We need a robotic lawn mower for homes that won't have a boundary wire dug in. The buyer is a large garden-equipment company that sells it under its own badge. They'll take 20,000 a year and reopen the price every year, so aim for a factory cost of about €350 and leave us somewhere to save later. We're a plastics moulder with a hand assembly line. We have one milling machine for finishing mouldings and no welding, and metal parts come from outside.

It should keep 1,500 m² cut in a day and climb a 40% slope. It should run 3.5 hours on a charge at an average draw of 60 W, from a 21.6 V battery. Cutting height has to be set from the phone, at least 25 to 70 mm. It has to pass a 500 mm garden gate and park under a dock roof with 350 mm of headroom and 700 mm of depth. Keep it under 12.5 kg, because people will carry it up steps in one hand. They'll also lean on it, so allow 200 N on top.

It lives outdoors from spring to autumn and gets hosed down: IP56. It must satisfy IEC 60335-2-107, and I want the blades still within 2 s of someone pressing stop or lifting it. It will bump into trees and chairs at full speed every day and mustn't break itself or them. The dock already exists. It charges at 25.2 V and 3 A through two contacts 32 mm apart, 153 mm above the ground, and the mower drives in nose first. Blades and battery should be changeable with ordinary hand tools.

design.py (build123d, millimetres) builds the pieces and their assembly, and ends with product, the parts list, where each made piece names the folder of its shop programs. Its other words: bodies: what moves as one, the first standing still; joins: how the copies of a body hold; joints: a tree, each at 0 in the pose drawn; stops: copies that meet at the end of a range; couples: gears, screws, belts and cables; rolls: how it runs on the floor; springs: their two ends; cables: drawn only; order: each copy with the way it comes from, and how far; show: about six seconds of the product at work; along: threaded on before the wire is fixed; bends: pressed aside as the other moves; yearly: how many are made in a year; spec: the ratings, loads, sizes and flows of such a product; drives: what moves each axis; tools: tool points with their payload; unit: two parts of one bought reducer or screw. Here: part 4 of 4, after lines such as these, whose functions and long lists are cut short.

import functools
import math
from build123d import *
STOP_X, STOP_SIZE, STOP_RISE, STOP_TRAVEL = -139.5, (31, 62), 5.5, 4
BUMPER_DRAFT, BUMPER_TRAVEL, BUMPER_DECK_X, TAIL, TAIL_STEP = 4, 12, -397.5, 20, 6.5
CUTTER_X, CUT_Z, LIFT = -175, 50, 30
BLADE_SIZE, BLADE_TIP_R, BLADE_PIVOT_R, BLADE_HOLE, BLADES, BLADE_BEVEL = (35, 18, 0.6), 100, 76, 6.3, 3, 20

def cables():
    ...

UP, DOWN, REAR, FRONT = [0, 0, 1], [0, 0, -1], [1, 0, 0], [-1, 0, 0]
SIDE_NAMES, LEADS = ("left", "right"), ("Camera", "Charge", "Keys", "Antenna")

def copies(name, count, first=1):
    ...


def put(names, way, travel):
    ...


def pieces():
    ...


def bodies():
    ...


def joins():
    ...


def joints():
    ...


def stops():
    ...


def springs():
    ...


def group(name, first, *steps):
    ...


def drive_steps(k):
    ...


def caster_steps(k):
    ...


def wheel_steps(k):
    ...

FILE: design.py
def order():
    return [
        {"put": ["Tub-1"]}, put(copies("Hatch insert", 4), REAR, 18), put("Battery socket-1", REAR, 115),
        put(copies("Upper caster bush", 2), UP, 55), put(copies("Lower caster bush", 2), DOWN, 12), *caster_steps(1), *caster_steps(2),
        put(copies("Hall board", 4), UP, 50), put(copies("Hall board screw", 4), UP, 12),
        group("cup", "Motor cup-1", put(copies("Guide bush", 2), DOWN, 10), put(copies("Guide bush", 2, 3), UP, 10), put("Home magnet-1", UP, 6), put("Blade seal-1", UP, 120),
              put(["Blade motor-1", "Blade motor shaft-1"], UP, 140), put(copies("Sealing washer", 4), DOWN, 8), put(copies("Blade motor screw", 4), DOWN, 22)),
        group("lift", "Lift base-1", put(["Lift motor-1", "Lead screw-1"], DOWN, 105), put(copies("Lift motor screw", 4), UP, 8), put("Hall board-5", UP, 6), put("Hall board screw-5", UP, 12),
              put(copies("Guide rod", 2), UP, 25), put(copies("Rod screw", 2), DOWN, 12)),
        put("Bellows-1", UP, 90), put("@lift", UP, 70), put(copies("Lift base screw", 8), UP, 15),
        put("@cup", UP, 195), put("Lead nut-1", UP, 65), put(copies("Lead nut screw", 2), UP, 12), put("Lift bridge-1", UP, 15), put(copies("Rod screw", 2, 3), UP, 12),
        *drive_steps(1), *drive_steps(2),
        put("Main board-1", UP, 25), put(copies("Main board screw", 6), UP, 12), put("Vision computer-1", UP, 50), put(copies("Computer screw", 4), UP, 12), put("Heat sink-1", UP, 45), put(copies("Heat sink screw", 2), UP, 50),
        put("Rim seal-1", UP, 6),
        group("lid", "Lid-1", put([f"{name} socket-1" for name in LEADS], DOWN, 14), put(["Vent-1", "Antenna nut-1", *copies("Socket nut", 3)], UP, 12),
              put("Ground plane-1", UP, 10), put("Satellite antenna-1", UP, 10), put(copies("Antenna screw", 3), UP, 12)),
        put("@lid", UP, 100), put(copies("Lid screw", 14), UP, 15),
        put([f"{name} plug-1" for name in LEADS], UP, 12),  # the body's leads are plugged in while it is held over the lid
        group("bumper", "Bumper-1", put(copies("Bumper magnet", 2), UP, 8), put(copies("Bumper buffer", 2), UP, 20)),
        put("@bumper", DOWN, 25), put(copies("Bumper spring", 2), DOWN, 12), put(copies("Bumper washer", 2), DOWN, 10), put(copies("Bumper screw", 2), DOWN, 15),
        group("rain sensor", "Rain sensor-1", put(copies("Rain pin", 2), UP, 12)), group("stop button", "Stop button-1", put(copies("Stop magnet", 2), DOWN, 6)),
        group("camera", "Stereo camera-1", put("Camera gasket-1", FRONT, 10)),
        group("charge port", "Charge block-1", put(copies("Charge contact", 2), FRONT, 22), put(copies("Ring lug", 2), REAR, 12), put(copies("Contact nut", 2), REAR, 12)),
        group("lower body", "Lower body-1", put("@charge port", REAR, 15), put(copies("Charge block screw", 2), REAR, 12)),
        group("body", "Top shell-1", put("Camera window-1", FRONT, 20), put("Light strip-1", FRONT, 40), put("@rain sensor", UP, 15), put("@stop button", DOWN, 25), put(copies("Stop spring", 2), DOWN, 20),
              put("Stop tray-1", DOWN, 25), put(copies("Tray screw", 2), DOWN, 12), put("Key mat-1", DOWN, 25), put("Key board-1", DOWN, 25), put(copies("Key board screw", 8), DOWN, 12),
              {"put": ["@camera"], "path": [[4, 0, 0], [0, 0, -75]]}, put(copies("Camera screw", 2), DOWN, 12),
              put("Light board-1", DOWN, 25), put(copies("Light board screw", 2), DOWN, 12), put(["Left fender-1", "Right fender-1"], DOWN, 12), put(copies("Fender screw", 4), DOWN, 15),
              put("@lower body", DOWN, 30), put(copies("Shell screw", 8), DOWN, 15)),
        put("@body", UP, 230), put(copies("Body screw", 4), DOWN, 15), put("Rear panel-1", REAR, 95), put(copies("Panel screw", 4), DOWN, 15),
        put("Disc hub-1", DOWN, 15), put("Hub screw-1", DOWN, 18), {"put": ["Hub set screw-1"], "path": [[24, 0, 0], [0, 0, -70]]}, put("Shield-1", DOWN, 35), put(copies("Shield screw", 4), DOWN, 15),
        group("disc", "Disc-1", put(copies("Disc insert", BLADES), DOWN, 10)), put("@disc", DOWN, 15), put(copies("Disc screw", 3), DOWN, 12), put(copies("Blade", BLADES), DOWN, 8), put(copies("Blade screw", BLADES), DOWN, 12),
        *wheel_steps(1), *wheel_steps(2),
        put("Battery-1", REAR, 130), group("hatch", "Hatch-1", put("Hatch gasket-1", FRONT, 10)), put("@hatch", REAR, 50), put(copies("Hatch washer", 4), REAR, 8), put(copies("Hatch screw", 4), REAR, 12),
    ]


product = {
    "name": "Wire-free robotic lawn mower",
    "yearly": 20000,
    "pieces": pieces(),
    "bodies": bodies(),
    "joins": joins(),
    "joints": joints(),
    "stops": stops(),
    "springs": springs(),
    "bends": [[buffer, "Tub-1"] for buffer in copies("Bumper buffer", 2)],
    "couples": [{"follows": "lead screw", "drive": "lift", "ratio": -180, "between": ["Lead screw-1", "Lead nut-1"], "unit": True}],
    "drives": [*({"joint": f"{side} wheel", "by": [f"Gearmotor-{k}", f"Gearmotor shaft-{k}"], "rated": 3.5, "peak": 8, "speed": 270} for k, side in enumerate(SIDE_NAMES, 1)),
               {"joint": "disc", "by": ["Blade motor-1", "Blade motor shaft-1"], "rated": 0.2, "peak": 0.35, "speed": 16800},
               {"joint": "lift", "by": ["Lift motor-1", "Lead screw-1"], "rated": 80, "peak": 120, "speed": 5}],
    "tools": [{"on": "Disc-1", "at": [CUTTER_X, 0, CUT_Z], "payload_kg": 0}],
    "rolls": {"along": FRONT, "wheels": [[f"{side} {joint}", f"{tyre}-{k}"] for k, side in enumerate(SIDE_NAMES, 1) for joint, tyre in (("wheel", "Tyre"), ("caster wheel", "Caster tyre"))]},
    # Rails. VBAT: the pack, 21.6 V, through a 15 A fuse. The dock charges it at 3 A through the nose contacts, a 5 A fuse, a switch that the controller
    # opens when the pack is full, cold or hot, and two diodes side by side. VM: VBAT behind the two stop switches in series, 14 A peak.
    # 5 V, 3 A: step-down converter on VBAT, which the power key or the dock wakes; switched off, the mower draws 0.2 mA. 3.3 V, 0.3 A: regulator on 5 V.
    # Wheel motors (1.5 A, 3.5 A peak) and blade motor (3.4 A, 6 A peak): an 8 A three-phase bridge each on VM, whose currents the controller reads and limits;
    # a lead each for three phases and the Hall sensors (3.3 V), which count the turns, and the blade motor's thermistor. Lift stepper (0.96 A): a 1.2 A driver on VM, 4-core lead.
    # Stop button: two Hall switches on the key board. Each clears its own latch, which opens its own switch, so either cuts VM, and it stays cut until a key is pressed.
    # VM then lies on 2.2 ohms, which stops the disc in 1.2 s, and three relays drop and short the windings.
    # Each gearmotor's brake is held open from VM at 0.1 A, through a switch of the controller and two more cores of the motor's lead. It closes when VM is cut.
    # The controller also stops the disc when the tilt sensor or a lift-off sensor says so.
    # Keys, stop channels, rain pins, sounder and the light strip's supply: one 12-core lead; the light board hangs on the key board.
    # It passes the lid in a sealed M12 socket, as do the charging and camera leads, and the antenna's coax in an SMA socket, so that body and lid each come off.
    # The rain pins' wires end in push-on sleeves, which are left off
    # Lift-off (2), bumper (2) and lift home: a Hall board each on 3.3 V, 3-core leads to the controller's inputs.
    # Vision computer (5 V, 1.4 A) and its serial line: 4-core lead; it feeds the camera by USB and the antenna by its coax. There is no fan.
    "cables": cables(),
    "order": order(),
    "show": [{"light": True, "seconds": 0.4},
             {"move": {"lift": -25, "disc": -720}, "seconds": 1.2},
             {"move": {"roll": 500, "disc": -3600}, "seconds": 2.4, "steady": True},
             {"move": {"bumper": BUMPER_TRAVEL, "disc": -3900}, "seconds": 0.3},
             {"move": {"roll": 200, "bumper": 0, "left caster.turn": 180, "right caster.turn": -180, "lift": LIFT, "disc": -5040}, "seconds": 1.6},
             {"move": {"stop button": STOP_TRAVEL}, "seconds": 0.3}, {"move": {"stop button": 0}, "seconds": 0.3}],
    "spec": {"grams": 11200, "ip": 56, "size": [None, 430, None], "volts": 21.6, "watts": 60, "run_hours": 3.5},
}
